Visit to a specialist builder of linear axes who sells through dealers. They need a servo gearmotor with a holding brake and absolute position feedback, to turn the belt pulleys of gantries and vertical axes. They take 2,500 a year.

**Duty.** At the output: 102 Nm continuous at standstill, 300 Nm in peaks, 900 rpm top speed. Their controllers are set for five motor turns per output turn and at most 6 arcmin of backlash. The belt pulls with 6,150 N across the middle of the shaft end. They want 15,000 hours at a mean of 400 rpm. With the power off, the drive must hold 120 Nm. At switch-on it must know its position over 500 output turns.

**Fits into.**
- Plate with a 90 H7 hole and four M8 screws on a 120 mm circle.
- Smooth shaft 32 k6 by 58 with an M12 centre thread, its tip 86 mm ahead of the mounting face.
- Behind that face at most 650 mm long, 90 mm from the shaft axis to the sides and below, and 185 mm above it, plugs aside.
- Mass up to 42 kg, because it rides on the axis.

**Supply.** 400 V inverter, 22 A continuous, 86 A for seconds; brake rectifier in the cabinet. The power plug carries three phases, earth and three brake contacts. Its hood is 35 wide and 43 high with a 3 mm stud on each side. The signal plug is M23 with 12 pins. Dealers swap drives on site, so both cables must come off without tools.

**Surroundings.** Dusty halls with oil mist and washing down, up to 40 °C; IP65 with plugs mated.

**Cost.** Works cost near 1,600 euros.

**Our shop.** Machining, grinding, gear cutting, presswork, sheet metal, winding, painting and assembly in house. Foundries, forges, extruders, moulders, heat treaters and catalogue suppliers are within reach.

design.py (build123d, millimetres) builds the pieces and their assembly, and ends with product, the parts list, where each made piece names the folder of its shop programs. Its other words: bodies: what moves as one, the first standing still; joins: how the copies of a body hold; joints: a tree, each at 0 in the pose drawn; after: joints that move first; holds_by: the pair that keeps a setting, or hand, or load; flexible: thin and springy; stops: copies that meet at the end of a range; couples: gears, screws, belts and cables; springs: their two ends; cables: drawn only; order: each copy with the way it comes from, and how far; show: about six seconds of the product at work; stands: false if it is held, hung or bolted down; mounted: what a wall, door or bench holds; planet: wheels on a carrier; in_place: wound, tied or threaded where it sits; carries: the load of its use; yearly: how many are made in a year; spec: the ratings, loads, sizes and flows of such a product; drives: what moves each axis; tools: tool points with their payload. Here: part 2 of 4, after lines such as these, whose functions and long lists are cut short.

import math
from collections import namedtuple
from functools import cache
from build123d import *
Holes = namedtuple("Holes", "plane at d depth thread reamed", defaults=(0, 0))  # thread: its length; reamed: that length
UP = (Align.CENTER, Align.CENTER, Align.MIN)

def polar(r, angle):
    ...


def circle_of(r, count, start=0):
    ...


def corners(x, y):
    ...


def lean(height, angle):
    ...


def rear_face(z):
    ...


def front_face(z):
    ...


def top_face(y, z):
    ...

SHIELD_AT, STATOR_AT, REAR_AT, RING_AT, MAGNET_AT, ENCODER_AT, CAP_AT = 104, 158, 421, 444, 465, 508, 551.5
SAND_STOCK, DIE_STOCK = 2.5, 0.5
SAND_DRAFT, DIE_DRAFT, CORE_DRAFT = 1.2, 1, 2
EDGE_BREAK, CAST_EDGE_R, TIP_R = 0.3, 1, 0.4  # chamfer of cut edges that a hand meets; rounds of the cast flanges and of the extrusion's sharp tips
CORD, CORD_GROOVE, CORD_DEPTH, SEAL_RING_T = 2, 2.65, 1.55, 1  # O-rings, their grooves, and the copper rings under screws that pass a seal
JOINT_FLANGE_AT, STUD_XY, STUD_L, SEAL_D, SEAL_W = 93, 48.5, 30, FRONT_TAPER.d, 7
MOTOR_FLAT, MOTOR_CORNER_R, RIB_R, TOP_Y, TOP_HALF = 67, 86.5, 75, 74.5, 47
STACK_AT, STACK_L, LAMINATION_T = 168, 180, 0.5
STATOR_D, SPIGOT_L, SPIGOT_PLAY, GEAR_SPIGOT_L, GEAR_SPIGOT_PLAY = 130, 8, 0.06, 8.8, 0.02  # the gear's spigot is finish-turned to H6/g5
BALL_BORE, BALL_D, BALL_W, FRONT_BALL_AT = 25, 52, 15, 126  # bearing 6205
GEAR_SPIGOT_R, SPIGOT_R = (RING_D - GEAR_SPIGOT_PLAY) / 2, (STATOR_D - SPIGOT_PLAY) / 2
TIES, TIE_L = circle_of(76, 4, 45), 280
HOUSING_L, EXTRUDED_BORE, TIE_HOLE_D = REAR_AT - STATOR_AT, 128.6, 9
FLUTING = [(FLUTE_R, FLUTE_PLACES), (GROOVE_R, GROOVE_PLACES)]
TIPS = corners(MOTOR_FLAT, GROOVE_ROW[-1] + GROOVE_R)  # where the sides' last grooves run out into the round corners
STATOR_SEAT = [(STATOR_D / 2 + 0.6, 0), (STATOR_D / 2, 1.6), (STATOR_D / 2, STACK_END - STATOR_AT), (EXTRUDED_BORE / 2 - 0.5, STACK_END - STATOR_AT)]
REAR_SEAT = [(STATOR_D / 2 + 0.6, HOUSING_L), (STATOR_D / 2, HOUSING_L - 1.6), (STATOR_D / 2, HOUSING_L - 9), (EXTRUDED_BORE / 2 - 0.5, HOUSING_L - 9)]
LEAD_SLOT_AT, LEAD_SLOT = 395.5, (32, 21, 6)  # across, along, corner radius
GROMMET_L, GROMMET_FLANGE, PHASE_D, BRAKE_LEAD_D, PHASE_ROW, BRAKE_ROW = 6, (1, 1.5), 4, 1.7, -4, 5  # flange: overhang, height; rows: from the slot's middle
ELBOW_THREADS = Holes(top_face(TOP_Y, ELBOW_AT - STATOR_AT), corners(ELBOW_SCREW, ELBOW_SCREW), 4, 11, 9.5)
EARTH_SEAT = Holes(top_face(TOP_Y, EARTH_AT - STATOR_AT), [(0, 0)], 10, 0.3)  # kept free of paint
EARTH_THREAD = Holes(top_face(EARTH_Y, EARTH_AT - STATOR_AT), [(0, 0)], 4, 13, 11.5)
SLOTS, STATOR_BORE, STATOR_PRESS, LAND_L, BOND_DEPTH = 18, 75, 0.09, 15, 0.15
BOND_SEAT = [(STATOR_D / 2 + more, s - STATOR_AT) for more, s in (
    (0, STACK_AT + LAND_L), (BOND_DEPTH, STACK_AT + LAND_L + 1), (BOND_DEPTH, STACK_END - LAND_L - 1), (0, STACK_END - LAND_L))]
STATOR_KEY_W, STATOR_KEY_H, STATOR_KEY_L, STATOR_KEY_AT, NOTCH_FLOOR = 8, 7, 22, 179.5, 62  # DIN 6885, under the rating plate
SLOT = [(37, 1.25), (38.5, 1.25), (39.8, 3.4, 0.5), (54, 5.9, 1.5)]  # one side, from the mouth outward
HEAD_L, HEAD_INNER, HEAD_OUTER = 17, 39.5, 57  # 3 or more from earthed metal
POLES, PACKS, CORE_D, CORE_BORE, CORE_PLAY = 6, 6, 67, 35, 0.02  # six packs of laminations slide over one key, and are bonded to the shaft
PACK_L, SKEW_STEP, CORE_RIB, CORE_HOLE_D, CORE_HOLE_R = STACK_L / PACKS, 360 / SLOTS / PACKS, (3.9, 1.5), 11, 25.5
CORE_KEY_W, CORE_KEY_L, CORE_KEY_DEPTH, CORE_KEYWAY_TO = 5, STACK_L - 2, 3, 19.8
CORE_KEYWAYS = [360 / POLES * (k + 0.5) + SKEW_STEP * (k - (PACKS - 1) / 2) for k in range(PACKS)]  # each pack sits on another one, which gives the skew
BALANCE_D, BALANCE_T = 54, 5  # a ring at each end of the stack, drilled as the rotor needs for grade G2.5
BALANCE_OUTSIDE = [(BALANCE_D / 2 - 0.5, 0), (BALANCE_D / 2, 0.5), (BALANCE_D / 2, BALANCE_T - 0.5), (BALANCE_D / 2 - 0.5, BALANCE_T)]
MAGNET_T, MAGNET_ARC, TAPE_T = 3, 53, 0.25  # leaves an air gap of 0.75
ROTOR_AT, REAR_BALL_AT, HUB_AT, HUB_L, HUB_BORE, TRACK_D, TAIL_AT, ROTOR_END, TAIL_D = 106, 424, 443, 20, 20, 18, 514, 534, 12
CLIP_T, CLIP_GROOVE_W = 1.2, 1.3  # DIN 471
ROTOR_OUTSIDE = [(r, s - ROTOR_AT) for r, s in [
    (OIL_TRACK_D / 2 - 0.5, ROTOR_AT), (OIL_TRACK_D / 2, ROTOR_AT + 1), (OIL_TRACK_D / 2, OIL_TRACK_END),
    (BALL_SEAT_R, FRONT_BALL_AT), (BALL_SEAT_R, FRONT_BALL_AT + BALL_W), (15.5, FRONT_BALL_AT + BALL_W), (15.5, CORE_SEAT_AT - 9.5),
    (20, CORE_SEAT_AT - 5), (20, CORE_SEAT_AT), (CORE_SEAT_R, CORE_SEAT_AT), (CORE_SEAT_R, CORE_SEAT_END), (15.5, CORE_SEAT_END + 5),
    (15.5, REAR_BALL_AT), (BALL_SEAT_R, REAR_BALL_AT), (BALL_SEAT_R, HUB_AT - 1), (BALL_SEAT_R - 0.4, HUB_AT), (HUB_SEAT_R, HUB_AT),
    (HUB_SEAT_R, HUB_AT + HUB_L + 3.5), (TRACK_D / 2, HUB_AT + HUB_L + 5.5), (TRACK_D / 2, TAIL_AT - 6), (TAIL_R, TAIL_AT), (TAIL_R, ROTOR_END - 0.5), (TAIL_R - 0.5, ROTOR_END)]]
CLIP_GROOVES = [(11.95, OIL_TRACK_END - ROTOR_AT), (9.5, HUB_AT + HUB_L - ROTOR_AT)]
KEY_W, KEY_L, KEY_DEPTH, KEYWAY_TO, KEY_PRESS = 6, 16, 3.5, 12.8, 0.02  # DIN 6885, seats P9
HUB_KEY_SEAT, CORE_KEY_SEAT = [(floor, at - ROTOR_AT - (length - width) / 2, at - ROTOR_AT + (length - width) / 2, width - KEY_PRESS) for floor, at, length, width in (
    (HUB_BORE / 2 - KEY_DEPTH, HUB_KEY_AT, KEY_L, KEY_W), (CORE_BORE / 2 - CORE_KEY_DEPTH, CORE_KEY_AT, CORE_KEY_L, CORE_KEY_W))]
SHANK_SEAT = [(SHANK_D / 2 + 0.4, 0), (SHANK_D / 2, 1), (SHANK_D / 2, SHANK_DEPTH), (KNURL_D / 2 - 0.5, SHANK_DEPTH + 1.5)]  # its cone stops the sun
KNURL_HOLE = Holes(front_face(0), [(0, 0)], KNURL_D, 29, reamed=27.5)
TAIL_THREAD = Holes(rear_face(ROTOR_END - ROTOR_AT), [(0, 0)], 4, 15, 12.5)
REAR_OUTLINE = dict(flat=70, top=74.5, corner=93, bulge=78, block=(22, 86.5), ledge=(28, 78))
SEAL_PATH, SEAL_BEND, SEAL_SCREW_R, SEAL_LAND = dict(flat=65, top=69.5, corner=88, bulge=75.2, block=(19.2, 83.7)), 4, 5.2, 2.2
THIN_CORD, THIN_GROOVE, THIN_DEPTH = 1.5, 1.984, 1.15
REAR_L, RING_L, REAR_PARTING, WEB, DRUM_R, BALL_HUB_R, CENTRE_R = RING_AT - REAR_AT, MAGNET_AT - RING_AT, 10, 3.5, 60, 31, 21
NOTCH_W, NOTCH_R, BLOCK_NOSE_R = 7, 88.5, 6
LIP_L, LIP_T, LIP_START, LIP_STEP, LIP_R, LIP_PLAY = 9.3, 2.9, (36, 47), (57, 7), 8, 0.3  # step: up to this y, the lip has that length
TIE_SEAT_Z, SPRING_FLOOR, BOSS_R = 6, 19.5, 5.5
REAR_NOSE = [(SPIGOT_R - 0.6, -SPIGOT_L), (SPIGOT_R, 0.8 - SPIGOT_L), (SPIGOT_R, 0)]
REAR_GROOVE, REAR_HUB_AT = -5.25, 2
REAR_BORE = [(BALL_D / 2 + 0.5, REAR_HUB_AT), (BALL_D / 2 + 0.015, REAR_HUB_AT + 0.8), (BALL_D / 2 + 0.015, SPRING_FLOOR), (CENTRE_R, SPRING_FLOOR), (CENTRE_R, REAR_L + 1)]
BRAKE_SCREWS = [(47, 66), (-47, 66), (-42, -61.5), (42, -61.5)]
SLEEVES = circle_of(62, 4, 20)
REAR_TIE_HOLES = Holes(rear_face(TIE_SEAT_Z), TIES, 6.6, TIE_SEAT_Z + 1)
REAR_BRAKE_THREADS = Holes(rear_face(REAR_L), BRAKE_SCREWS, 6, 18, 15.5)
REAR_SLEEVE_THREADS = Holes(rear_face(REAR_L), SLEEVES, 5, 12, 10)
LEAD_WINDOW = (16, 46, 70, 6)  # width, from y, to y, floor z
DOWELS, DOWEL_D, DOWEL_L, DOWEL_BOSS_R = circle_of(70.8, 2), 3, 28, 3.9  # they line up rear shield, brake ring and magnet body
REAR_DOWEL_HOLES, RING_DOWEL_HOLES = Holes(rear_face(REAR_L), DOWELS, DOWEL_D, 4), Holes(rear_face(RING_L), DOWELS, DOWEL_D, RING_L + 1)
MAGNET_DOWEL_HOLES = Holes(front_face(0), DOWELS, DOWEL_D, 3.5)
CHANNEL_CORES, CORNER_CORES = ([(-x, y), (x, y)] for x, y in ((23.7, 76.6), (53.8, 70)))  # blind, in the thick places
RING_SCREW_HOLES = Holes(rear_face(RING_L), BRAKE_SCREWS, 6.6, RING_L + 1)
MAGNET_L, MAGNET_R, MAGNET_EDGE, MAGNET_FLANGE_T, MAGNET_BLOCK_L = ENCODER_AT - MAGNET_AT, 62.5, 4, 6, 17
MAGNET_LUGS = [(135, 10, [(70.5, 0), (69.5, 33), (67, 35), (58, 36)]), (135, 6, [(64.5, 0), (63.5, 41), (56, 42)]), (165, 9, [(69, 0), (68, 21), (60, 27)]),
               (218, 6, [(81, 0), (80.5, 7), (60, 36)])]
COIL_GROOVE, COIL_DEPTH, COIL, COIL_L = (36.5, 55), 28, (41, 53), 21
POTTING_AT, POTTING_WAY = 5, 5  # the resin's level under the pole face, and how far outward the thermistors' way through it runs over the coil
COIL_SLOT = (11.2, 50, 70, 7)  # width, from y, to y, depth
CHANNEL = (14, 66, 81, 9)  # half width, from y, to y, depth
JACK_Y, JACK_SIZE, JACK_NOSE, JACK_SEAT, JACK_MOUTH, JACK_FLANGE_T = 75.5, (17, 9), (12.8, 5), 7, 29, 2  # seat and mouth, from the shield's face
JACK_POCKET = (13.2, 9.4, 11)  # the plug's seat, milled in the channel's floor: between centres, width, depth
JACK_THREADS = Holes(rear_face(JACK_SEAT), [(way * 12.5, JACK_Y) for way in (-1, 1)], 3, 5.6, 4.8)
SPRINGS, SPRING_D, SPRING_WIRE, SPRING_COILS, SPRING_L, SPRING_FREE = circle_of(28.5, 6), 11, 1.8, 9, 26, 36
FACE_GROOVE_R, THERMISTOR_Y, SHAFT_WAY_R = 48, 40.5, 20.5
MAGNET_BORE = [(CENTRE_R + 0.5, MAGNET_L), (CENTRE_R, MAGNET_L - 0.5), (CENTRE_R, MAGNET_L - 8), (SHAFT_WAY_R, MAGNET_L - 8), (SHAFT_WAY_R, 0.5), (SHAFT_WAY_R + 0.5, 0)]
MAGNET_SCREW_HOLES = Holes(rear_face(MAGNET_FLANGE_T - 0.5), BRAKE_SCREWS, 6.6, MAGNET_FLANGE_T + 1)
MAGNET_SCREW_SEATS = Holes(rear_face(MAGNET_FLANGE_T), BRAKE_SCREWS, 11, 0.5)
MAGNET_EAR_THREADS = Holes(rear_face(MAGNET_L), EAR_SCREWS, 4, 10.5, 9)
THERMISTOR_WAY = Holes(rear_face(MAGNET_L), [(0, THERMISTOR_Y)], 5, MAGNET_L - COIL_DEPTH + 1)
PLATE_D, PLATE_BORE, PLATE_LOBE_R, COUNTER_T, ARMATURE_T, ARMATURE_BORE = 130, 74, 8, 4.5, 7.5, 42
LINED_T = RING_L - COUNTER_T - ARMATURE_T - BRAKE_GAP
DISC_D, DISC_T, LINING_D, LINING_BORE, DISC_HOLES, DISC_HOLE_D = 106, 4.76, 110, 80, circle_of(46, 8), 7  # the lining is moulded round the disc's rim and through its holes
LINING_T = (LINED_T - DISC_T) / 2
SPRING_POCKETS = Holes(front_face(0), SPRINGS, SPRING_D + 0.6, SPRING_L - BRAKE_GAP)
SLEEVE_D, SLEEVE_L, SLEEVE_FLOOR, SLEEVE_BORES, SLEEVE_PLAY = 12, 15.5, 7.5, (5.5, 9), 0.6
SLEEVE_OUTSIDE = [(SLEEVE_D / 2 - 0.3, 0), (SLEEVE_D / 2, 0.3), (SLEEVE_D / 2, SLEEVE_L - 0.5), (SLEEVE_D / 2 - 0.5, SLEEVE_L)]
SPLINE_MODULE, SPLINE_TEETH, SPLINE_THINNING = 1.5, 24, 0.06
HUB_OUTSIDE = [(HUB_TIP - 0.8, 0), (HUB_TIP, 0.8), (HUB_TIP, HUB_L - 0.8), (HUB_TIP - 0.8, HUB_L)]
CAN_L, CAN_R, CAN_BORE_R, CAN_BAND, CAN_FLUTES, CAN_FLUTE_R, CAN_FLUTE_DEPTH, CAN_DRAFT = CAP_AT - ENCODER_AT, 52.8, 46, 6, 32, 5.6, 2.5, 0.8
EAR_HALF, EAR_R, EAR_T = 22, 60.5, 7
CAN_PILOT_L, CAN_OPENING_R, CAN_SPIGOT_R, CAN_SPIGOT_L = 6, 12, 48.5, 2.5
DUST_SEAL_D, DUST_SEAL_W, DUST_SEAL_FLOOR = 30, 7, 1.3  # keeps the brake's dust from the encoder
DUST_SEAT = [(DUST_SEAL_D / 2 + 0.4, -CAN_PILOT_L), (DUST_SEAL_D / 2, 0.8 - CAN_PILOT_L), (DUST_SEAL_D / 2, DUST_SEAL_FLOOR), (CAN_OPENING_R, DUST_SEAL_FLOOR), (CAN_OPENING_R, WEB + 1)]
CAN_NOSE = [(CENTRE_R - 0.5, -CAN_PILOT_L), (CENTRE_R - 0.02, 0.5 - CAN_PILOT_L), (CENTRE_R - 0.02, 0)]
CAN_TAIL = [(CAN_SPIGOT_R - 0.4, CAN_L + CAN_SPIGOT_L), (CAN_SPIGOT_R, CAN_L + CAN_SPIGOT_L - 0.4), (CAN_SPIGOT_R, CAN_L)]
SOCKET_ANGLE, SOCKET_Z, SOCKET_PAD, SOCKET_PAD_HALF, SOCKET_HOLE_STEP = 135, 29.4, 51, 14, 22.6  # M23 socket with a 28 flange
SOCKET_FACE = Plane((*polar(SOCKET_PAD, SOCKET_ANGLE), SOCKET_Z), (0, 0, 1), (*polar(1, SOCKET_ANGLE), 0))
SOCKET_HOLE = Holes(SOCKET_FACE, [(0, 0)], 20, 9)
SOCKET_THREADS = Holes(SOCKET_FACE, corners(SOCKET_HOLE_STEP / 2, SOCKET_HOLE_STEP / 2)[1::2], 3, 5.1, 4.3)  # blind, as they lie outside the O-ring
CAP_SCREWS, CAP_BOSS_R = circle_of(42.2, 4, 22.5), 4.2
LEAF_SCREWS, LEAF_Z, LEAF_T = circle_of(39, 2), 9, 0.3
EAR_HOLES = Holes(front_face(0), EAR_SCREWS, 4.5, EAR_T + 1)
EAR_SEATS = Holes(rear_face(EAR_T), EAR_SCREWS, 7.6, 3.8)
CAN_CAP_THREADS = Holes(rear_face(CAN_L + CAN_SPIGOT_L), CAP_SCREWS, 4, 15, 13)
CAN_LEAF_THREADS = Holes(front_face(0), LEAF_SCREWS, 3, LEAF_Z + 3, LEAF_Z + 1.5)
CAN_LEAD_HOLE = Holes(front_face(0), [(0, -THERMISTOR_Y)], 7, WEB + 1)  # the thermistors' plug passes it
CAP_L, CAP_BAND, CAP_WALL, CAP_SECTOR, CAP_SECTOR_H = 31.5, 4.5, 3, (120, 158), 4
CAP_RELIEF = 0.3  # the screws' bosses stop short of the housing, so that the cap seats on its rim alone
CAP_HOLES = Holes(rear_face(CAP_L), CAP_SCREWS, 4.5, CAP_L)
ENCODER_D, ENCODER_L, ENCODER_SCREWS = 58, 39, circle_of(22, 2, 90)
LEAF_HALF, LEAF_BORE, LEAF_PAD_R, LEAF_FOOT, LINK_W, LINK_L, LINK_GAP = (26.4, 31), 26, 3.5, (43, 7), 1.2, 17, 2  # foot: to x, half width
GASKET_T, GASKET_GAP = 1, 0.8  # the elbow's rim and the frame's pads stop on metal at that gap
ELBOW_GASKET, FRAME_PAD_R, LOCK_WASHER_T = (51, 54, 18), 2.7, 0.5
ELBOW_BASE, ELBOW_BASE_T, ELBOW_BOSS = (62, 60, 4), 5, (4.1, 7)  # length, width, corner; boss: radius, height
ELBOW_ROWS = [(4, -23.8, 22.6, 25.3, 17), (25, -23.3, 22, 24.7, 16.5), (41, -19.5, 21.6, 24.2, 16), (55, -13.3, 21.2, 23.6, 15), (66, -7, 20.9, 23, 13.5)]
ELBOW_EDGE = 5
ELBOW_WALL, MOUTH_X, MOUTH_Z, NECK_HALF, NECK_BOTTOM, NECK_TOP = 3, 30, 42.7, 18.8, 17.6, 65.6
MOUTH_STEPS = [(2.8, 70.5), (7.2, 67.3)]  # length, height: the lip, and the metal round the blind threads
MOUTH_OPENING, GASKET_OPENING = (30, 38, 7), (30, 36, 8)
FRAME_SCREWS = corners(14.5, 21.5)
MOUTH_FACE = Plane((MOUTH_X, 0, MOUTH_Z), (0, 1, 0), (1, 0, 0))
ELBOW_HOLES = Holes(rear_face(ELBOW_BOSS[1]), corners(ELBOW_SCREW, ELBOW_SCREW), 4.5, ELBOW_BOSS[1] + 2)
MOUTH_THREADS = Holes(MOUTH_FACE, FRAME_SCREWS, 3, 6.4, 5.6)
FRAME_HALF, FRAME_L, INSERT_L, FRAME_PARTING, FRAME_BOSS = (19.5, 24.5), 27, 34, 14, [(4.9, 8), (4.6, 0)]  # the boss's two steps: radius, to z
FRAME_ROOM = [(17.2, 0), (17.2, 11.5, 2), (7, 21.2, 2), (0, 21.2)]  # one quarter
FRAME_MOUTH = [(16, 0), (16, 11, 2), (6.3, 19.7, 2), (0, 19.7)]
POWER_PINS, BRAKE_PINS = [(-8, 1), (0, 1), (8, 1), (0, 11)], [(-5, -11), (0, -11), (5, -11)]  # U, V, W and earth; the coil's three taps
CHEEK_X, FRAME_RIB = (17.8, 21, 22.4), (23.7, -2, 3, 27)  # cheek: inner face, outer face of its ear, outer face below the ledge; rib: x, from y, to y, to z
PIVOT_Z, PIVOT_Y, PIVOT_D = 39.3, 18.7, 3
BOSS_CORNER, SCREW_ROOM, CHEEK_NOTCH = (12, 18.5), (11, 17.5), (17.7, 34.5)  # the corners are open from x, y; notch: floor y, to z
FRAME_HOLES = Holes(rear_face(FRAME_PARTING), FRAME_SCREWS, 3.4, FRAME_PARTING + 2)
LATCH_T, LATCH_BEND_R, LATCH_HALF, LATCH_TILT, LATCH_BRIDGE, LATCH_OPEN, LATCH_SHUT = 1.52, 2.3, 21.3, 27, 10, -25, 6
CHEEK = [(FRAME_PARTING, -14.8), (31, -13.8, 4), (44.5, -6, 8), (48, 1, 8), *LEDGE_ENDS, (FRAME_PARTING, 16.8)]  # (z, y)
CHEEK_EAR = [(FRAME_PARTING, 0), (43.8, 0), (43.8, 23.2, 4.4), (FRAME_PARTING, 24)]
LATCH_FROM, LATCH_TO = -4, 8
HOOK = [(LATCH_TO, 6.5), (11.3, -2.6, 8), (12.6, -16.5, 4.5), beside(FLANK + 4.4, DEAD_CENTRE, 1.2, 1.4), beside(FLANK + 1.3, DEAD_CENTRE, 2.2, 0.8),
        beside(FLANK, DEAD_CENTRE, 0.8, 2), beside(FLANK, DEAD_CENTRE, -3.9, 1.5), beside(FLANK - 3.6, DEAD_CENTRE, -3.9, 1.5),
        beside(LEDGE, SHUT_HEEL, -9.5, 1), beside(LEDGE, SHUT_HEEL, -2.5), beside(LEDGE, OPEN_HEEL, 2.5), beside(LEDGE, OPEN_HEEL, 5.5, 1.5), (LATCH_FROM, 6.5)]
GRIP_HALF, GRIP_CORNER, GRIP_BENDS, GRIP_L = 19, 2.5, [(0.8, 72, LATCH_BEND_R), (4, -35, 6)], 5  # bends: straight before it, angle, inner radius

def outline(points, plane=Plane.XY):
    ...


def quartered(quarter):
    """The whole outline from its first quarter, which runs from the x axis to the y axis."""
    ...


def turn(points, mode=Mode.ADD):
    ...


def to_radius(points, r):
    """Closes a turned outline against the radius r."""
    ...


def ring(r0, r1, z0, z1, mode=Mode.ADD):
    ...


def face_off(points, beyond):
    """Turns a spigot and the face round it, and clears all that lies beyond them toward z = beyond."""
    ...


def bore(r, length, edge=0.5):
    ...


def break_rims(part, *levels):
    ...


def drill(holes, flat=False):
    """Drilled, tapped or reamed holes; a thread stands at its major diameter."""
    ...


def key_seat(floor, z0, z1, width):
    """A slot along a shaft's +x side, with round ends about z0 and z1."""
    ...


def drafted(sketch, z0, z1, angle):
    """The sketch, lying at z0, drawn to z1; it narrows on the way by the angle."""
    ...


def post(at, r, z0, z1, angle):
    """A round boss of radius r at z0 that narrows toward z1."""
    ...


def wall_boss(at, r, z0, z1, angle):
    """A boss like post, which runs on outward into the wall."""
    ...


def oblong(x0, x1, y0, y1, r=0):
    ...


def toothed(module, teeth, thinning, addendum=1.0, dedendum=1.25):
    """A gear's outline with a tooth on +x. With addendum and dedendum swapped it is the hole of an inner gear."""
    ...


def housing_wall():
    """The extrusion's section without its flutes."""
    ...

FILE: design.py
def make_stator_housing():
    with BuildPart() as part:
        extrude(housing_wall(), HOUSING_L)
        break_rims(part, 0, HOUSING_L)
        for r, places in FLUTING:
            with BuildPart(mode=Mode.PRIVATE) as flute:
                turn(to_radius([(r + EDGE_BREAK, 0), (r, EDGE_BREAK), (r, HOUSING_L - EDGE_BREAK), (r + EDGE_BREAK, HOUSING_L)], 0))
            with Locations(*places):
                add(flute.part, mode=Mode.SUBTRACT)
        fillet([part.edges().filter_by(Axis.Z).sort_by_distance((x, y, HOUSING_L / 2))[0] for x, y in TIPS], TIP_R)
        turn(to_radius(STATOR_SEAT, 0), Mode.SUBTRACT)
        turn(to_radius(BOND_SEAT, 0), Mode.SUBTRACT)
        turn(to_radius(REAR_SEAT, 0), Mode.SUBTRACT)
        with BuildSketch(top_face(TOP_Y, LEAD_SLOT_AT - STATOR_AT)):
            RectangleRounded(*LEAD_SLOT)
        extrude(amount=-20, mode=Mode.SUBTRACT)
        with BuildSketch(top_face(TOP_Y, STATOR_KEY_AT - STATOR_AT)):
            SlotOverall(STATOR_KEY_L, STATOR_KEY_W - KEY_PRESS, rotation=90)
        extrude(amount=-20, mode=Mode.SUBTRACT)
        drill(EARTH_SEAT, flat=True)
        for holes in (ELBOW_THREADS, EARTH_THREAD):
            drill(holes)
    return part.part


def slot_outline():
    return SLOT + [(p[0], -p[1], *p[2:]) for p in SLOT[::-1]]


def notch_section():
    half = STATOR_KEY_W / 2 + 0.05
    return oblong(-half, half, NOTCH_FLOOR, STATOR_D / 2 + 0.6, 0.2)


def make_stator_lamination():
    with BuildPart() as part:
        with BuildSketch():
            Circle((STATOR_D + STATOR_PRESS) / 2)
            Circle(STATOR_BORE / 2, mode=Mode.SUBTRACT)
            with PolarLocations(0, SLOTS):
                add(outline(slot_outline()), mode=Mode.SUBTRACT)
            add(notch_section(), mode=Mode.SUBTRACT)
        extrude(amount=LAMINATION_T)
    return part.part


def make_stator_winding():
    # The coil sides and the two laced heads, without single wires, slot liners and wedges
    with BuildPart() as part:
        with BuildSketch():
            with PolarLocations(0, SLOTS):
                Polygon((40.4, -2.9), (53.2, -5.1), (53.2, 5.1), (40.4, 2.9), align=None)
        extrude(amount=STACK_L)
        for z0, z1 in ((0, -HEAD_L), (STACK_L, STACK_L + HEAD_L)):
            turn([(HEAD_INNER, z0), (HEAD_OUTER, z0), (HEAD_OUTER, z1, 7), (HEAD_INNER, z1, 7)])
    return part.part


def make_thermistor():
    with BuildPart() as part:
        Box(3, 7, 2.5, align=UP)
        fillet(part.edges().filter_by(Axis.Z), 1.2)
    return part.part


def make_motor_shaft():
    with BuildPart() as part:
        turn(to_radius(ROTOR_OUTSIDE, 0))
        for r, z in CLIP_GROOVES:
            ring(r, 20, z, z + CLIP_GROOVE_W, Mode.SUBTRACT)
        for seat in (HUB_KEY_SEAT, CORE_KEY_SEAT):
            key_seat(*seat)
        turn(to_radius(SHANK_SEAT, 0), Mode.SUBTRACT)
        drill(KNURL_HOLE)
        drill(TAIL_THREAD)
    return part.part


def core_section():
    with BuildSketch() as sketch:
        Circle(CORE_D / 2)
        with PolarLocations(CORE_D / 2, POLES, 180 / POLES):
            Rectangle(2 * CORE_RIB[1], CORE_RIB[0])
    return sketch.sketch


def core_bore_section():
    with BuildSketch() as sketch:
        Circle(CORE_BORE / 2)
        with Locations(*[Rot(0, 0, angle) for angle in CORE_KEYWAYS]):
            Rectangle(CORE_KEYWAY_TO, CORE_KEY_W + 0.04, align=(Align.MIN, Align.CENTER))
    return sketch.sketch


def make_rotor_lamination():
    with BuildPart() as part:
        with BuildSketch():
            add(core_section())
            add(core_bore_section(), mode=Mode.SUBTRACT)
            with PolarLocations(CORE_HOLE_R, POLES):
                Circle(CORE_HOLE_D / 2, mode=Mode.SUBTRACT)
        extrude(amount=LAMINATION_T)
    return part.part


def make_balance_ring():
    with BuildPart() as part:
        turn(to_radius(BALANCE_OUTSIDE, 0))
        bore(CORE_BORE / 2, BALANCE_T)
    return part.part


def make_magnet():
    with BuildPart() as part:
        with BuildSketch(Plane.XZ.rotated((0, 0, -MAGNET_ARC / 2))):
            with Locations((CORE_D / 2 + 0.03, 0.1)):
                Rectangle(MAGNET_T - 0.03, PACK_L - 0.2, align=Align.MIN)
        revolve(axis=Axis.Z, revolution_arc=MAGNET_ARC)
    return part.part


def make_tube(bore_d, d, length):
    with BuildPart() as part:
        ring(bore_d / 2, d / 2, 0, length)
    return part.part


# ================================================================ rear shield and brake
def rear_square(sizes, inset=0.0):
    with BuildSketch() as sketch:
        add(oblong(inset - sizes["flat"], sizes["flat"] - inset, inset - sizes["flat"], sizes["top"] - inset))
        Circle(sizes["corner"] - inset, mode=Mode.INTERSECT)
    return sketch.sketch


def rear_prism(z0, z1, angle, sloped=True):
    """The outline that rear shield, brake ring and magnet body share. The sides of the cable channel on top are sloped, or else stepped and rounded in front."""
    (half, top), (wide, ledge) = REAR_OUTLINE["block"], REAR_OUTLINE["ledge"]
    with BuildPart() as part:
        if sloped:
            add(drafted(outline([(-wide, 50), (wide, 50), (wide, ledge, 1), (half - 1, top, 2), (1 - half, top, 2), (-wide, ledge, 1)]), z0, z1, angle))
        else:
            add(drafted(oblong(-half, half, 50, top, 2), z0, z1, angle))
            extrude(Plane.XZ * oblong(-half - 0.1, half + 0.1, -DIE_STOCK, 2 * REAR_L, BLOCK_NOSE_R), 100, both=True, mode=Mode.INTERSECT)
            add(drafted(oblong(-wide, wide, 50, ledge + 0.2, 2), z0, z1, angle))
        add([drafted(rear_square(REAR_OUTLINE), z0, z1, angle), post((0, 0), REAR_OUTLINE["bulge"], z0, z1, angle)])
    return part.part


@cache
def seal_path(grow=0.0):
    """What the cord's middle line encloses, grown or shrunk."""
    half, top = SEAL_PATH["block"]
    with BuildSketch() as sketch:
        add([rear_square(SEAL_PATH), oblong(-half, half, 50, top)])
        Circle(SEAL_PATH["bulge"])
        for x, y in BRAKE_SCREWS:
            SlotCenterPoint((1.2 * x, 1.2 * y), (x, y), 2 * SEAL_SCREW_R, mode=Mode.SUBTRACT)
        for amount in (-SEAL_BEND, 2 * SEAL_BEND, -SEAL_BEND, *[grow] * (grow != 0)):
            offset(amount=amount)
    return sketch.sketch


def lip_section(sx, sy, play=0.0):
    """One corner's lip at its root; it runs on past the outside."""
    x, y = LIP_START
    with BuildSketch() as inside:
        add(rear_square(REAR_OUTLINE, LIP_T + play))
        fillet(inside.vertices(), LIP_R - play)
    with BuildSketch() as sketch:
        add(oblong(sx * (x - play), sx * 78, sy * (y - play), sy * 82))
        add(inside.sketch, mode=Mode.SUBTRACT)
    return sketch.sketch


def corner_lips(top, play):
    """The four stepped corners in which the brake ring overlaps the rear shield, from z = top toward the front."""
    y, length = LIP_STEP
    with BuildPart() as part:
        add([drafted(lip_section(sx, sy, play), top + 1, top - LIP_L - play, CORE_DRAFT) for sx, sy in corners(1, 1)])
        add(drafted(oblong(-100, 100, play - y, y - play), top - LIP_L - 1, top - length - play, CORE_DRAFT), mode=Mode.SUBTRACT)
    return part.part


@cache
def rear_shield_casting():
    front, rear, floor = -SPIGOT_L - DIE_STOCK, REAR_L + DIE_STOCK, REAR_L - WEB
    with BuildPart() as front_room:
        add(post((0, 0), DRUM_R + 0.7, front, floor, CORE_DRAFT))
        add(post((0, 0), BALL_HUB_R + 0.6, floor, REAR_HUB_AT - DIE_STOCK, CORE_DRAFT), mode=Mode.SUBTRACT)
        add([post(at, BOSS_R - 0.7, floor, 7, CORE_DRAFT) for at in SLEEVES], mode=Mode.SUBTRACT)
        for angle in (0, 60, 120):
            add(drafted(oblong(-70, 70, -1.6, 1.6), floor, 9, CORE_DRAFT).rotate(Axis.Z, angle), mode=Mode.SUBTRACT)
        add(post((0, 0), BALL_D / 2 - 0.3, front, SPRING_FLOOR - DIE_STOCK, 1))
    with BuildPart() as rear_room:
        add(drafted(seal_path(-SEAL_LAND), rear, WEB, CORE_DRAFT))
        add(post((0, 0), DRUM_R + WEB + 0.8, WEB, rear, CORE_DRAFT), mode=Mode.SUBTRACT)
        for x, y in DOWELS + BRAKE_SCREWS[2:]:
            add(drafted(oblong(DRUM_R, 76, -DOWEL_BOSS_R, DOWEL_BOSS_R), WEB, rear, CORE_DRAFT).rotate(Axis.Z, math.degrees(math.atan2(y, x))), mode=Mode.SUBTRACT)
        add([drafted(oblong(0.7 * x, 2 * x, y - 3.7, y + 12, 2), WEB, JACK_SEAT, CORE_DRAFT) for x, y in JACK_THREADS.at], mode=Mode.SUBTRACT)
        add([post(at, BOSS_R - 0.3, WEB, rear, 1.5) for at in SLEEVES], mode=Mode.SUBTRACT)
        add([post(at, 2, rear, 9, 1.5) for at in SLEEVES])
        add([post(at, 6.5, WEB, TIE_SEAT_Z, CORE_DRAFT) for at in TIES], mode=Mode.SUBTRACT)
        add([post(at, 2.4, rear, WEB + 1, 1.5) for at in BRAKE_SCREWS])
    with BuildPart() as part:
        add([rear_prism(REAR_PARTING, z, DIE_DRAFT, sloped=False) for z in (rear, -DIE_STOCK)])
        add(post((0, 0), SPIGOT_R + DIE_STOCK + 0.2, 0, front, DIE_DRAFT))
        add([front_room.part, rear_room.part, corner_lips(REAR_L, LIP_PLAY)], mode=Mode.SUBTRACT)
        add([post(at, 2.2, -DIE_STOCK, REAR_PARTING - 1, CORE_DRAFT) for at in CORNER_CORES], mode=Mode.SUBTRACT)
        notch = drafted(oblong(NOTCH_R, 100, -NOTCH_W / 2, NOTCH_W / 2, 1), -1, REAR_PARTING, CORE_DRAFT)
        add([notch.rotate(Axis.Z, 45 + 90 * k) for k in range(4)], mode=Mode.SUBTRACT)
    return part.part

def make_rear_shield():
    width, y0, y1, floor = LEAD_WINDOW
    with BuildPart() as part:
        add(rear_shield_casting())
        face_off(REAR_NOSE, -20)
        ring(0, 120, REAR_L, REAR_L + 5, Mode.SUBTRACT)
        ring(0, BALL_HUB_R + 1, 0, REAR_HUB_AT, Mode.SUBTRACT)
        turn(to_radius(REAR_BORE, 0), Mode.SUBTRACT)
        ring(STATOR_D / 2 - CORD_DEPTH, 70, REAR_GROOVE, REAR_GROOVE + CORD_GROOVE, Mode.SUBTRACT)
        extrude(rear_face(floor) * oblong(-width / 2, width / 2, y0, y1, 5), REAR_L, mode=Mode.SUBTRACT)
        for holes in (REAR_TIE_HOLES, REAR_BRAKE_THREADS, REAR_SLEEVE_THREADS, REAR_DOWEL_HOLES, JACK_THREADS):
            drill(holes)
    return part.part


def brake_ring_blank(stock):
    """The ring with so much stock on each face."""
    rear = RING_L + DIE_STOCK
    with BuildPart() as room:
        add(drafted(seal_path(-SEAL_LAND), rear, -DIE_STOCK, CORE_DRAFT))
        add([wall_boss(at, DOWEL_BOSS_R, -DIE_STOCK, rear, CORE_DRAFT) for at in DOWELS], mode=Mode.SUBTRACT)
        add([post(at, 3, rear, -DIE_STOCK, 1.5) for at in BRAKE_SCREWS] + [post(at, 2.2, rear, WEB, 1.5) for at in CHANNEL_CORES + CORNER_CORES])
    with BuildPart() as keep:
        with Locations((0, 0, -stock)):
            Box(200, 200, RING_L + 2 * stock, align=UP)
        add(corner_lips(0, 0))
    with BuildPart() as part:
        add(rear_prism(rear, -LIP_L - 1, DIE_DRAFT))
        add(keep.part, mode=Mode.INTERSECT)
        add(room.part, mode=Mode.SUBTRACT)
    return part.part


def make_brake_ring():
    # Its length sets the brake's gap
    with BuildSketch() as groove:
        add(seal_path(THIN_GROOVE / 2))
        add(seal_path(-THIN_GROOVE / 2), mode=Mode.SUBTRACT)
    with BuildPart() as part:
        add(brake_ring_blank(0))
        for z in (0, RING_L - THIN_DEPTH):
            extrude(rear_face(z) * groove.sketch, THIN_DEPTH, dir=(0, 0, 1), mode=Mode.SUBTRACT)
        drill(RING_SCREW_HOLES)
        drill(RING_DOWEL_HOLES)
    return part.part


def magnet_lug(angle, width, side):
    with BuildPart() as part:
        extrude(outline([(55, 0), *side, (55, side[-1][1])], Plane.XZ), width, both=True)
        add(drafted(oblong(40, 95, -width / 2 - 0.5, width / 2 + 0.5), 0, MAGNET_L, SAND_DRAFT), mode=Mode.INTERSECT)
    return part.part.rotate(Axis.Z, angle)


def magnet_hollows():
    """The coil's groove, the leads' channel and the bore, as the core leaves them."""
    front, rear = -SAND_STOCK, MAGNET_L + 2
    slope = lean(COIL_DEPTH - front, CORE_DRAFT)
    with BuildPart() as part:
        turn([(COIL_GROOVE[0], front), (COIL_GROOVE[0] + slope, COIL_DEPTH, 1.5), (COIL_GROOVE[1] - slope, COIL_DEPTH, 1.5), (COIL_GROOVE[1], front)])
        add(drafted(oblong(-CHANNEL[0], CHANNEL[0], *CHANNEL[1:3], 3), front, CHANNEL[3], CORE_DRAFT))
        add(post((0, 0), SHAFT_WAY_R - 1.5, front, rear, CORE_DRAFT))
    return part.part


@cache
def magnet_body_casting():
    front, rear = -SAND_STOCK, MAGNET_L + 2
    half, top = REAR_OUTLINE["block"]
    narrow = MAGNET_R - lean(MAGNET_L, SAND_DRAFT)
    with BuildPart() as part:
        add(rear_prism(front, MAGNET_FLANGE_T, SAND_DRAFT))
        turn([(0, 0), (MAGNET_R, 0), (narrow, MAGNET_L + 0.3, MAGNET_EDGE), (narrow - MAGNET_EDGE - 0.5, MAGNET_L + 0.3), (narrow - MAGNET_EDGE - 1.5, rear), (0, rear)])
        with BuildPart() as block:
            add(drafted(oblong(0.3 - half, half - 0.3, 50, top - 0.3, 4.5), 0, MAGNET_BLOCK_L, CORE_DRAFT))
            fillet(block.edges().group_by(Axis.Z)[-1], 3.5)
        add([magnet_lug(a, width, side) for angle, width, side in MAGNET_LUGS for a in (angle, 180 - angle)])
        add(magnet_hollows(), mode=Mode.SUBTRACT)
    return part.part


def coil_slot():
    width, y0, y1, depth = COIL_SLOT
    with BuildPart() as part:
        with BuildSketch():
            with Locations((0, (y0 + y1) / 2)):
                SlotCenterToCenter(y1 - y0, width, rotation=90)
        extrude(amount=depth)
    return part.part


def make_magnet_body():
    with BuildPart() as part:
        add(magnet_body_casting())
        ring(0, 120, -5, 0, Mode.SUBTRACT)
        ring(0, 120, MAGNET_L, MAGNET_L + 5, Mode.SUBTRACT)
        turn(to_radius(MAGNET_BORE, 0), Mode.SUBTRACT)
        ring(FACE_GROOVE_R - CORD_GROOVE / 2, FACE_GROOVE_R + CORD_GROOVE / 2, MAGNET_L - CORD_DEPTH, MAGNET_L, Mode.SUBTRACT)
        add(coil_slot(), mode=Mode.SUBTRACT)
        with BuildSketch():
            with Locations((0, JACK_Y)):
                SlotCenterToCenter(*JACK_POCKET[:2])
        extrude(amount=JACK_POCKET[2], mode=Mode.SUBTRACT)
        for holes in (SPRING_POCKETS, MAGNET_SCREW_SEATS):
            drill(holes, flat=True)
        for holes in (MAGNET_SCREW_HOLES, MAGNET_DOWEL_HOLES, MAGNET_EAR_THREADS, THERMISTOR_WAY):
            drill(holes)
    return part.part


def make_brake_coil():
    with BuildPart() as part:
        turn([(COIL[0], 0, 3), (COIL[1], 0, 1), (COIL[1], COIL_L, 1.6), (COIL[0], COIL_L, 1)])
    return part.part


def make_coil_potting():
    # Filled class F epoxy, which leads the coil's heat into both walls of its groove, and runs on round the plug
    with BuildPart() as part:
        add([magnet_hollows(), coil_slot()])
        ring(COIL_GROOVE[0], 120, POTTING_AT, MAGNET_L, Mode.INTERSECT)
        with Locations((0, 0, COIL_DEPTH - COIL_L)):
            add(make_brake_coil(), mode=Mode.SUBTRACT)
        with Locations((0, JACK_Y, JACK_POCKET[2])):
            add(make_brake_plug(), mode=Mode.SUBTRACT)
        with BuildSketch():
            with Locations((0, THERMISTOR_Y + POTTING_WAY / 2)):
                SlotCenterToCenter(POTTING_WAY, THERMISTOR_WAY.d, rotation=90)
        extrude(amount=COIL_DEPTH, mode=Mode.SUBTRACT)
    return part.part


def counter_plate_section():
    with BuildSketch() as sketch:
        Circle(PLATE_D / 2)
        with Locations(*SLEEVES):
            Circle(PLATE_LOBE_R)
            Circle(SLEEVE_BORES[0] / 2, mode=Mode.SUBTRACT)
        Circle(PLATE_BORE / 2, mode=Mode.SUBTRACT)
    return sketch.sketch


def make_counter_plate():
    with BuildPart() as part:
        extrude(counter_plate_section(), COUNTER_T)
    return part.part


def armature_section():
    with BuildSketch() as sketch:
        Circle(PLATE_D / 2)
        for x, y in SLEEVES:
            SlotCenterPoint((1.1 * x, 1.1 * y), (x, y), SLEEVE_D + SLEEVE_PLAY, mode=Mode.SUBTRACT)
        Circle(ARMATURE_BORE / 2, mode=Mode.SUBTRACT)
    return sketch.sketch


def make_armature():
    with BuildPart() as part:
        extrude(armature_section(), ARMATURE_T)
    return part.part


def make_guide_sleeve():
    with BuildPart() as part:
        turn(to_radius(SLEEVE_OUTSIDE, SLEEVE_BORES[0] / 2))
        ring(0, SLEEVE_BORES[1] / 2, SLEEVE_FLOOR, SLEEVE_L, Mode.SUBTRACT)
    return part.part


def make_brake_hub():
    with BuildPart() as part:
        turn(to_radius(HUB_OUTSIDE, 0))
        extrude(toothed(SPLINE_MODULE, SPLINE_TEETH, SPLINE_THINNING, addendum=1.05), HUB_L, mode=Mode.INTERSECT)
        bore(HUB_BORE / 2, HUB_L)
        Box(KEYWAY_TO, KEY_W, HUB_L, align=(Align.MIN, Align.CENTER, Align.MIN), mode=Mode.SUBTRACT)
    return part.part


def disc_section():
    with BuildSketch() as sketch:
        Circle(DISC_D / 2)
        with Locations(*DISC_HOLES):
            Circle(DISC_HOLE_D / 2, mode=Mode.SUBTRACT)
    return sketch.sketch


def make_brake_disc():
    with BuildPart() as part:
        extrude(disc_section(), DISC_T)
        extrude(toothed(SPLINE_MODULE, SPLINE_TEETH, -SPLINE_THINNING, 1.1, 0.6), DISC_T, mode=Mode.SUBTRACT)
    return part.part


def lining_blank(stock):
    """The lining with so much stock on each face; z = 0 is the disc's front face."""
    half = LINED_T / 2 + stock
    r0, r1 = LINING_BORE / 2 + lean(LINING_T + stock, CORE_DRAFT), LINING_D / 2 - lean(half, CORE_DRAFT)
    with BuildPart() as part:
        turn([(LINING_BORE / 2, 0), (r0, DISC_T / 2 - half), (r1, DISC_T / 2 - half), (LINING_D / 2, DISC_T / 2), (r1, DISC_T / 2 + half), (r0, DISC_T / 2 + half), (LINING_BORE / 2, DISC_T)])
        extrude(disc_section(), DISC_T, mode=Mode.SUBTRACT)
    return part.part


def make_brake_lining():
    return lining_blank(0)


def make_brake_spring():
    with BuildPart() as part:
        ring(SPRING_D / 2 - SPRING_WIRE, SPRING_D / 2, 0, SPRING_L)
    return part.part


# ================================================================ encoder housing
def flutes(r, z0, z1, keep=lambda angle: True):
    """The cones that flute a drum of radius r; they widen toward z1, as its draft needs."""
    angles = [a for a in (360 / CAN_FLUTES * (k + 0.5) for k in range(CAN_FLUTES)) if keep(a)]
    return [post(polar(r + CAN_FLUTE_R - CAN_FLUTE_DEPTH, a), CAN_FLUTE_R + lean(z1 - z0, 0.6), z1, z0, 0.6) for a in angles]


@cache
def encoder_housing_casting():
    front, rear = -DIE_STOCK, CAN_L + CAN_SPIGOT_L + DIE_STOCK
    with BuildSketch() as ears:
        add(oblong(-EAR_HALF, EAR_HALF, -70, 70))
        Circle(EAR_R, mode=Mode.INTERSECT)
        fillet(ears.vertices(), 4)
    with BuildPart() as room:
        add(post((0, 0), CAN_BORE_R, rear, WEB, 1.3))
        add([wall_boss(at, CAP_BOSS_R + 0.5, WEB, rear, 1.3) for at in CAP_SCREWS], mode=Mode.SUBTRACT)
        add([post(at, 4.5, WEB, LEAF_Z, CORE_DRAFT) for at in LEAF_SCREWS], mode=Mode.SUBTRACT)
    with BuildPart() as part:
        add(post((0, 0), CAN_R, front, rear, CAN_DRAFT))
        add(flutes(CAN_R - 0.1, CAN_BAND, rear + 1, lambda a: abs(a - SOCKET_ANGLE) > 12), mode=Mode.SUBTRACT)
        add(drafted(oblong(44, CAN_R, -SOCKET_PAD_HALF - 0.7, SOCKET_PAD_HALF + 0.7), front, rear, CAN_DRAFT).rotate(Axis.Z, SOCKET_ANGLE))
        add(drafted(ears.sketch, front, EAR_T, DIE_DRAFT))
        add(post((0, 0), CENTRE_R + 0.7, front, -CAN_PILOT_L - DIE_STOCK, CORE_DRAFT))
        add(room.part, mode=Mode.SUBTRACT)
        add(post((0, 0), DUST_SEAL_D / 2 - 0.4, -CAN_PILOT_L - DIE_STOCK, DUST_SEAL_FLOOR - DIE_STOCK, CORE_DRAFT), mode=Mode.SUBTRACT)
        add([post(at, 2.8, front, 20, 1.5) for at in CAP_SCREWS], mode=Mode.SUBTRACT)
    return part.part


def make_encoder_housing():
    with BuildPart() as part:
        add(encoder_housing_casting())
        face_off(CAN_NOSE, -10)
        face_off(CAN_TAIL, CAN_L + 10)
        turn(to_radius(DUST_SEAT, 0), Mode.SUBTRACT)
        with Locations(SOCKET_FACE):
            Box(2 * CAN_L, 40, 5, align=UP, mode=Mode.SUBTRACT)
        drill(EAR_SEATS, flat=True)
        for holes in (EAR_HOLES, CAN_CAP_THREADS, CAN_LEAF_THREADS, CAN_LEAD_HOLE, SOCKET_HOLE, SOCKET_THREADS):
            drill(holes)
    return part.part


def cap_sector(r0, r1, trim):
    with BuildSketch() as sketch:
        Polygon((0, 0), polar(80, CAP_SECTOR[0] + trim), polar(80, CAP_SECTOR[1] - trim), align=None)
        Circle(r1, mode=Mode.INTERSECT)
        add(outline([polar(r0, sum(CAP_SECTOR) / 2 + a) for a in (-45, 45, 180)]), mode=Mode.SUBTRACT)
    return sketch.sketch


@cache
def encoder_cap_casting():
    top, land = CAP_L + CAP_SECTOR_H, CAN_SPIGOT_L + THIN_DEPTH
    with BuildPart() as keep:
        Cylinder(60, CAP_L, align=UP)
        add(drafted(cap_sector(30, 60, 0), CAP_L, top, 5))
    with BuildPart() as room:
        add(post((0, 0), CAN_SPIGOT_R + 0.2, 0, land, CORE_DRAFT))
        add(post((0, 0), CAN_BORE_R + 0.5, land, CAP_L - CAP_WALL, 1.6))
        add(drafted(cap_sector(35, 44, 6), CAP_L - CAP_WALL, top - CAP_WALL, 5))
        add([wall_boss(at, CAP_BOSS_R + 0.3, CAP_L - CAP_WALL, land, 1.6) for at in CAP_SCREWS], mode=Mode.SUBTRACT)
        add([post(at, CAP_BOSS_R - 0.7, land, CAN_SPIGOT_L + CAP_RELIEF, 5) for at in CAP_SCREWS], mode=Mode.SUBTRACT)
    with BuildPart() as part:
        add(post((0, 0), CAN_R - 0.3, 0, top, CAN_DRAFT))
        add(flutes(CAN_R - 0.3, CAP_BAND, top + 1), mode=Mode.SUBTRACT)
        add(keep.part, mode=Mode.INTERSECT)
        add(room.part, mode=Mode.SUBTRACT)
    return part.part


def make_encoder_cap():
    with BuildPart() as part:
        add(encoder_cap_casting())
        drill(CAP_HOLES)
    return part.part


def torque_spring_section():
    (x, y), (reach, foot), pad_y = LEAF_HALF, LEAF_FOOT, ENCODER_SCREWS[0][1]
    link, root = x + LINK_GAP, foot + LINK_L
    with BuildSketch() as half:
        add(outline([(0, -y), (x, -y, 6), (x, root, 0.9), (link, root, 0.9), (link, -foot, 2), (reach, -foot, 5), (reach, foot, 5), (link + LINK_W, foot, 1.5), (link + LINK_W, y, 6), (0, y)]))
    with BuildSketch() as slot:
        with Locations((0, pad_y)):
            Circle(LEAF_PAD_R + LINK_GAP)
        add(oblong(0, LEAF_PAD_R + LINK_L, pad_y - LINK_W / 2 - LINK_GAP, pad_y + LINK_W / 2 + LINK_GAP))
        with Locations((0, pad_y)):
            Circle(LEAF_PAD_R, mode=Mode.SUBTRACT)
            Rectangle(x, LINK_W, align=(Align.MIN, Align.CENTER), mode=Mode.SUBTRACT)
        fillet(slot.vertices().filter_by(lambda v: v.X > 0), 0.9)
    with BuildSketch() as sketch:
        with PolarLocations(0, 2):
            add(half.sketch)
            add(slot.sketch, mode=Mode.SUBTRACT)
        Circle(LEAF_BORE / 2, mode=Mode.SUBTRACT)
        with Locations(*LEAF_SCREWS, *ENCODER_SCREWS):
            Circle(1.7, mode=Mode.SUBTRACT)
    return sketch.sketch


def make_torque_spring():
    with BuildPart() as part:
        extrude(torque_spring_section(), LEAF_T)
    return part.part


def make_encoder_body():
    with BuildPart() as part:
        turn([(10.03, 1), (ENCODER_D / 2, 1), (ENCODER_D / 2, ENCODER_L), (27, ENCODER_L), (27, 31), (25.5, 31), (25.5, 22), (10.03, 22)])
        with Locations(*ENCODER_SCREWS):
            Cylinder(4, 1, align=UP)
        drill(Holes(front_face(0), ENCODER_SCREWS, 3, 8, 6.5))
    return part.part


def make_encoder_shaft():
    """Blind hollow shaft with the code disc."""
    floor = ROTOR_END - ENCODER_AT - LEAF_Z - LEAF_T
    with BuildPart() as part:
        turn([(TAIL_D / 2, -1), (11.5, -1), (11.5, 0.9), (10, 0.9), (10, 22.1), (12, 22.1), (12, 27), (23, 27), (23, 28), (7, 28), (7, 31), (4, 31),
              (4, floor + 6), (2.2, floor + 6), (2.2, floor), (TAIL_D / 2, floor)])
    return part.part


def make_encoder_board():
    with BuildPart() as part:
        ring(9, 27, 0, 1.6)
        for angle, size in ((20, (9, 9, 1.4)), (75, (5, 9, 1.5)), (210, (7, 7, 1.2)), (270, (5, 10, 1.5)), (325, (6, 5, 2.5)), (SOCKET_ANGLE, (5, 16, 6))):
            with Locations(Location((*polar(14 if angle == SOCKET_ANGLE else 18, angle), 1.6), angle)):
                Box(*size, align=UP)
    return part.part


def make_signal_socket():
    with BuildPart() as part:
        with BuildSketch():
            RectangleRounded(2 * SOCKET_PAD_HALF, 2 * SOCKET_PAD_HALF, 2.7)
            with GridLocations(SOCKET_HOLE_STEP, SOCKET_HOLE_STEP, 2, 2):
                Circle(1.6, mode=Mode.SUBTRACT)
        extrude(amount=2.5)
        turn([(8.5, -6), (9.9, -6), (9.9, 1), (10.5, 1), (10.5, 7), (12.5, 7), (12.5, 9.5), (10.8, 9.5), (10.8, 12), (11.5, 12.5), (11.5, 23.5), (11, 24), (10.2, 24), (10.2, 14), (8.5, 14)])
        Cylinder(8.5, 2.5, align=UP, mode=Mode.SUBTRACT)
        ring(10.75, 12.75, 0, THIN_DEPTH, Mode.SUBTRACT)
    return part.part


def make_signal_insert():
    with BuildPart() as part:
        turn(to_radius([(9.4, -7), (9.4, -6), (8.5, -6), (8.5, 14), (10.1, 14), (10.1, 15)], 0))
        with Locations(*[(*at, 15) for at in circle_of(6.3, 9) + circle_of(2.3, 3, 60)]):
            Cylinder(0.5, 5.5, align=UP)
    return part.part


# ================================================================ power connector
def elbow_loft(wall):
    """Straight up from the base, then curving back to a flat top."""
    heights = [0 if wall else ELBOW_ROWS[0][0], *[row[0] for row in ELBOW_ROWS[1:-1]], ELBOW_ROWS[-1][0] - wall]
    sections = [rear_face(z) * oblong(x0 + (1.1 if z < 60 else 0.6) * wall, x1 - wall, wall - half, half - wall, r - wall) for z, (_, x0, x1, half, r) in zip(heights, ELBOW_ROWS)]
    with BuildPart() as part:
        loft(sections[1:])
        fillet(part.edges().group_by(Axis.Z)[-1], ELBOW_EDGE - wall)
        loft(sections[:2])
    return part.part


@cache
def elbow_outside():
    (length, width, corner), mouth = ELBOW_BASE, MOUTH_X + DIE_STOCK
    (lip, lip_top), (step, step_top) = MOUTH_STEPS
    with BuildPart() as neck:
        extrude(outline([(8, NECK_BOTTOM - 0.8), (mouth, NECK_BOTTOM), (mouth, lip_top), (MOUTH_X - lip, lip_top), (MOUTH_X - lip - 0.3, step_top),
                         (MOUTH_X - step, step_top), (MOUTH_X - step - 1, NECK_TOP), (8, NECK_TOP)], Plane.XZ), 30, both=True)
        add(drafted(oblong(0, 40, -NECK_HALF - 0.5, NECK_HALF + 0.5), NECK_BOTTOM - 2, lip_top + 1, DIE_DRAFT), mode=Mode.INTERSECT)
    with BuildPart() as part:
        add(drafted(oblong(-length / 2, length / 2, -width / 2, width / 2, corner), -GASKET_GAP, ELBOW_BASE_T, CORE_DRAFT))
        add([post(at, ELBOW_BOSS[0], ELBOW_BASE_T - 1, ELBOW_BOSS[1], 3) for at in ELBOW_HOLES.at])
        add([elbow_loft(0), neck.part])
    return part.part


def gasket_recess():
    length, width, corner = ELBOW_GASKET
    return drafted(oblong(-length / 2 - 0.3, length / 2 + 0.3, -width / 2 - 0.3, width / 2 + 0.3, corner + 0.3), -GASKET_GAP, 0, 5)


def elbow_mouth_core():
    w, h, r = MOUTH_OPENING
    return drafted(oblong(-w / 2, w / 2, -h / 2, h / 2, r), DIE_STOCK, -17, CORE_DRAFT).moved(MOUTH_FACE.location)


@cache
def elbow_casting():
    with BuildPart() as part:
        add(elbow_outside())
        add([gasket_recess(), elbow_loft(ELBOW_WALL), elbow_mouth_core()], mode=Mode.SUBTRACT)
    return part.part


def make_power_elbow():
    with BuildPart() as part:
        add(elbow_casting())
        with Locations((MOUTH_X, 0, NECK_BOTTOM - 3)):
            Box(5, 60, 70, align=(Align.MIN, Align.CENTER, Align.MIN), mode=Mode.SUBTRACT)
        drill(ELBOW_HOLES)
        drill(MOUTH_THREADS)
    return part.part


def make_lead_grommet():
    """Lines the housing's slot and grips the leads; x is toward the rear, and z = 0 lies on the housing."""
    (across, along, corner), (overhang, high) = LEAD_SLOT, GROMMET_FLANGE
    with BuildPart() as part:
        with BuildSketch():
            RectangleRounded(along + 0.4, across + 0.4, corner + 0.2)
        extrude(amount=-GROMMET_L, taper=2)
        with BuildSketch():
            RectangleRounded(along + 2 * overhang, across + 2 * overhang, corner + overhang)
        extrude(amount=high, taper=3)
        with Locations(*[(PHASE_ROW, y) for y, _ in POWER_PINS[:3]]):
            Hole(PHASE_D / 2)
        with Locations(*[(BRAKE_ROW, y) for y, _ in BRAKE_PINS]):
            Hole(BRAKE_LEAD_D / 2)
    return part.part


def elbow_gasket_section():
    with BuildSketch() as sketch:
        RectangleRounded(*ELBOW_GASKET)
        RectangleRounded(41, 45, 13, mode=Mode.SUBTRACT)
    return sketch.sketch


def make_elbow_gasket():
    with BuildPart() as part:
        extrude(elbow_gasket_section(), GASKET_T)
    return part.part


def frame_gasket_section():
    with BuildSketch() as sketch:
        RectangleRounded(2 * (FRAME_SCREWS[0][0] + 4.8), 2 * (FRAME_SCREWS[0][1] + 4.8), 4.5)
        RectangleRounded(*GASKET_OPENING, mode=Mode.SUBTRACT)
        with Locations(*FRAME_SCREWS):
            Circle(FRAME_PAD_R + 0.1, mode=Mode.SUBTRACT)
    return sketch.sketch


def make_frame_gasket():
    with BuildPart() as part:
        extrude(frame_gasket_section(), GASKET_T)
    return part.part


def cheeks(side, half):
    """Two plates with the outline side, as (z, y), that reach out to x = half."""
    with BuildPart() as part:
        extrude(outline([(p[1], p[0], *p[2:]) for p in side], Plane.YZ), 30, both=True)
        add(drafted(oblong(-half, half, -30, 30), FRAME_PARTING, 50, 0.6), mode=Mode.INTERSECT)
        add(drafted(oblong(-CHEEK_X[0] - 0.4, CHEEK_X[0] + 0.4, -30, 30), 50, FRAME_PARTING, 0.6), mode=Mode.SUBTRACT)
    return part.part


@cache
def frame_casting():
    (x, y), (rib_x, rib_y0, rib_y1, rib_end) = FRAME_HALF, FRAME_RIB
    with BuildPart() as part:
        add([drafted(oblong(-x, x, -y, y, 5.5), FRAME_PARTING, z, DIE_DRAFT) for z in (0, FRAME_L)])
        for z, x0, y0 in ((0, *BOSS_CORNER), (FRAME_L, SCREW_ROOM[0], SCREW_ROOM[1] - 0.4)):
            add([drafted(oblong(sx * x0, sx * 30, sy * y0, sy * 35, 3), z, FRAME_PARTING, CORE_DRAFT) for sx, sy in corners(1, 1)], mode=Mode.SUBTRACT)
        add([post(at, r, FRAME_PARTING, z, DIE_DRAFT) for at in FRAME_SCREWS for r, z in FRAME_BOSS])
        add([cheeks(CHEEK_EAR, CHEEK_X[1]), cheeks(CHEEK, CHEEK_X[2])])
        add([drafted(oblong(way * 18.5, way * rib_x, rib_y0, rib_y1), FRAME_PARTING, rib_end, DIE_DRAFT) for way in (-1, 1)])
        add([post(at, FRAME_PAD_R, 0, -GASKET_GAP, 5) for at in FRAME_SCREWS])
        add([post(at, 1.6, -GASKET_GAP, FRAME_PARTING, 1.5) for at in FRAME_SCREWS], mode=Mode.SUBTRACT)
        add(drafted(outline(quartered(FRAME_ROOM)), 0, FRAME_PARTING, 1.5), mode=Mode.SUBTRACT)
        add(drafted(outline(quartered(FRAME_MOUTH)), FRAME_L, FRAME_PARTING, 1.5), mode=Mode.SUBTRACT)
    return part.part


def pivot_holes(way):
    return Holes(Plane((way * CHEEK_X[1], PIVOT_Y, PIVOT_Z), z_dir=(way, 0, 0)), [(0, 0)], PIVOT_D, 5)


def make_connector_frame():
    with BuildPart() as part:
        add(frame_casting())
        for way in (-1, 1):
            extrude(rear_face(FRAME_PARTING) * oblong(way * 14, way * 30, CHEEK_NOTCH[0], 30), CHEEK_NOTCH[1] - FRAME_PARTING, dir=(0, 0, 1), mode=Mode.SUBTRACT)
            drill(pivot_holes(way))
        drill(FRAME_HOLES)
    return part.part


def make_power_insert():
    with BuildPart() as part:
        extrude(offset(outline(quartered(FRAME_ROOM)), -0.5, mode=Mode.PRIVATE), FRAME_PARTING)
        extrude(offset(outline(quartered(FRAME_MOUTH)), -0.5, mode=Mode.PRIVATE), INSERT_L)
        extrude(rear_face(18) * offset(outline(quartered(FRAME_MOUTH)), -1.8, mode=Mode.PRIVATE), INSERT_L, mode=Mode.SUBTRACT)
        with Locations(*[(x, y, 18) for x, y in POWER_PINS]):
            Cylinder(1.8, 12, align=UP)
        with Locations(*[(x, y, 18) for x, y in BRAKE_PINS]):
            Cylinder(0.8, 11, align=UP)
    return part.part


def hook_section():
    top = LATCH_BRIDGE - LATCH_BEND_R
    with BuildSketch() as sketch:
        add(outline([(LATCH_TO, top), *HOOK, (LATCH_FROM, top)]))
        Circle(PIVOT_D / 2 + 0.15, mode=Mode.SUBTRACT)
    return sketch.sketch


def grip_section():
    """Seen along the pivot: the strip that rises from the bridge and curls back."""
    at, heading = Vector(LATCH_TO, LATCH_BRIDGE + LATCH_T / 2), 0
    with BuildSketch() as sketch:
        with BuildLine():
            for straight, angle, radius in GRIP_BENDS:
                at = JernArc(Line(at, at + Vector(polar(straight, heading))) @ 1, polar(1, heading), radius + LATCH_T / 2, angle) @ 1
                heading += angle
            Line(at, at + Vector(polar(GRIP_L, heading)))
        trace(line_width=LATCH_T)
    return sketch.sketch

def make_latch():
    r, t, top = LATCH_BEND_R, LATCH_T, LATCH_BRIDGE
    with BuildPart() as part:
        with BuildSketch(Plane.YZ.offset(LATCH_FROM)):
            add(outline([(-LATCH_HALF - t, top - 5), (LATCH_HALF + t, top - 5), (LATCH_HALF + t, top + t, r + t), (-LATCH_HALF - t, top + t, r + t)]))
            add(outline([(-LATCH_HALF, top - 5), (LATCH_HALF, top - 5), (LATCH_HALF, top, r), (-LATCH_HALF, top, r)]), mode=Mode.SUBTRACT)
            add(oblong(-30, 30, top - 6, top - r), mode=Mode.SUBTRACT)
        extrude(amount=LATCH_TO - LATCH_FROM)
        for y in (LATCH_HALF, -LATCH_HALF - t):
            extrude(Plane.XZ.offset(y) * hook_section(), t)
        extrude(Plane.XZ * grip_section(), GRIP_HALF, both=True)
        fillet(part.edges().filter_by(lambda e: abs(e.length - t) < 1e-4).group_by(Axis.Z)[-1], GRIP_CORNER)
    return part.part


# ================================================================ bought parts, drawn simply
def make_socket_screw(d, length):
    head, key = {3: (5.5, 2.5), 4: (7, 3), 5: (8.5, 4), 6: (10, 5)}[d]
    with BuildPart() as part:
        turn([(0, -length), (0.4 * d, -length), (d / 2, 0.1 * d - length), (d / 2, 0), (head / 2, 0), (head / 2, 0.9 * d), (head / 2 - 0.1 * d, d), (0, d)])
        with BuildSketch(rear_face(d)):
            RegularPolygon(key / 2, 6, major_radius=False)
        extrude(amount=-0.55 * d, mode=Mode.SUBTRACT)
    return part.part


def make_pan_screw(d, length):
    head, high = {3: (5.6, 2.4), 4: (8, 3.1)}[d]
    with BuildPart() as part:
        turn([(0, -length), (0.4 * d, -length), (d / 2, 0.1 * d - length), (d / 2, 0), (head / 2, 0), (head / 2, high, 0.55 * high), (0, high)])
        with Locations((0, 0, 0.4 * high)):
            for angle in (0, 90):
                Box(0.5 * head, 0.2 * d, high, rotation=(0, 0, angle), align=UP, mode=Mode.SUBTRACT)
    return part.part


def make_stud():
    with BuildPart() as part:
        turn([(0, -STUD_L), (3.4, -STUD_L), (4, 0.6 - STUD_L), (4, -0.6), (3.4, 0), (0, 0)])
    return part.part


def make_nut():
    with BuildPart() as part:
        with BuildSketch():
            RegularPolygon(6.5, 6, major_radius=False)
        extrude(amount=6.8)
        turn([(4, 0), (6.5, 0), (7.6, 0.8), (7.6, 6), (6.5, 6.8), (4, 6.8)], Mode.INTERSECT)
    return part.part
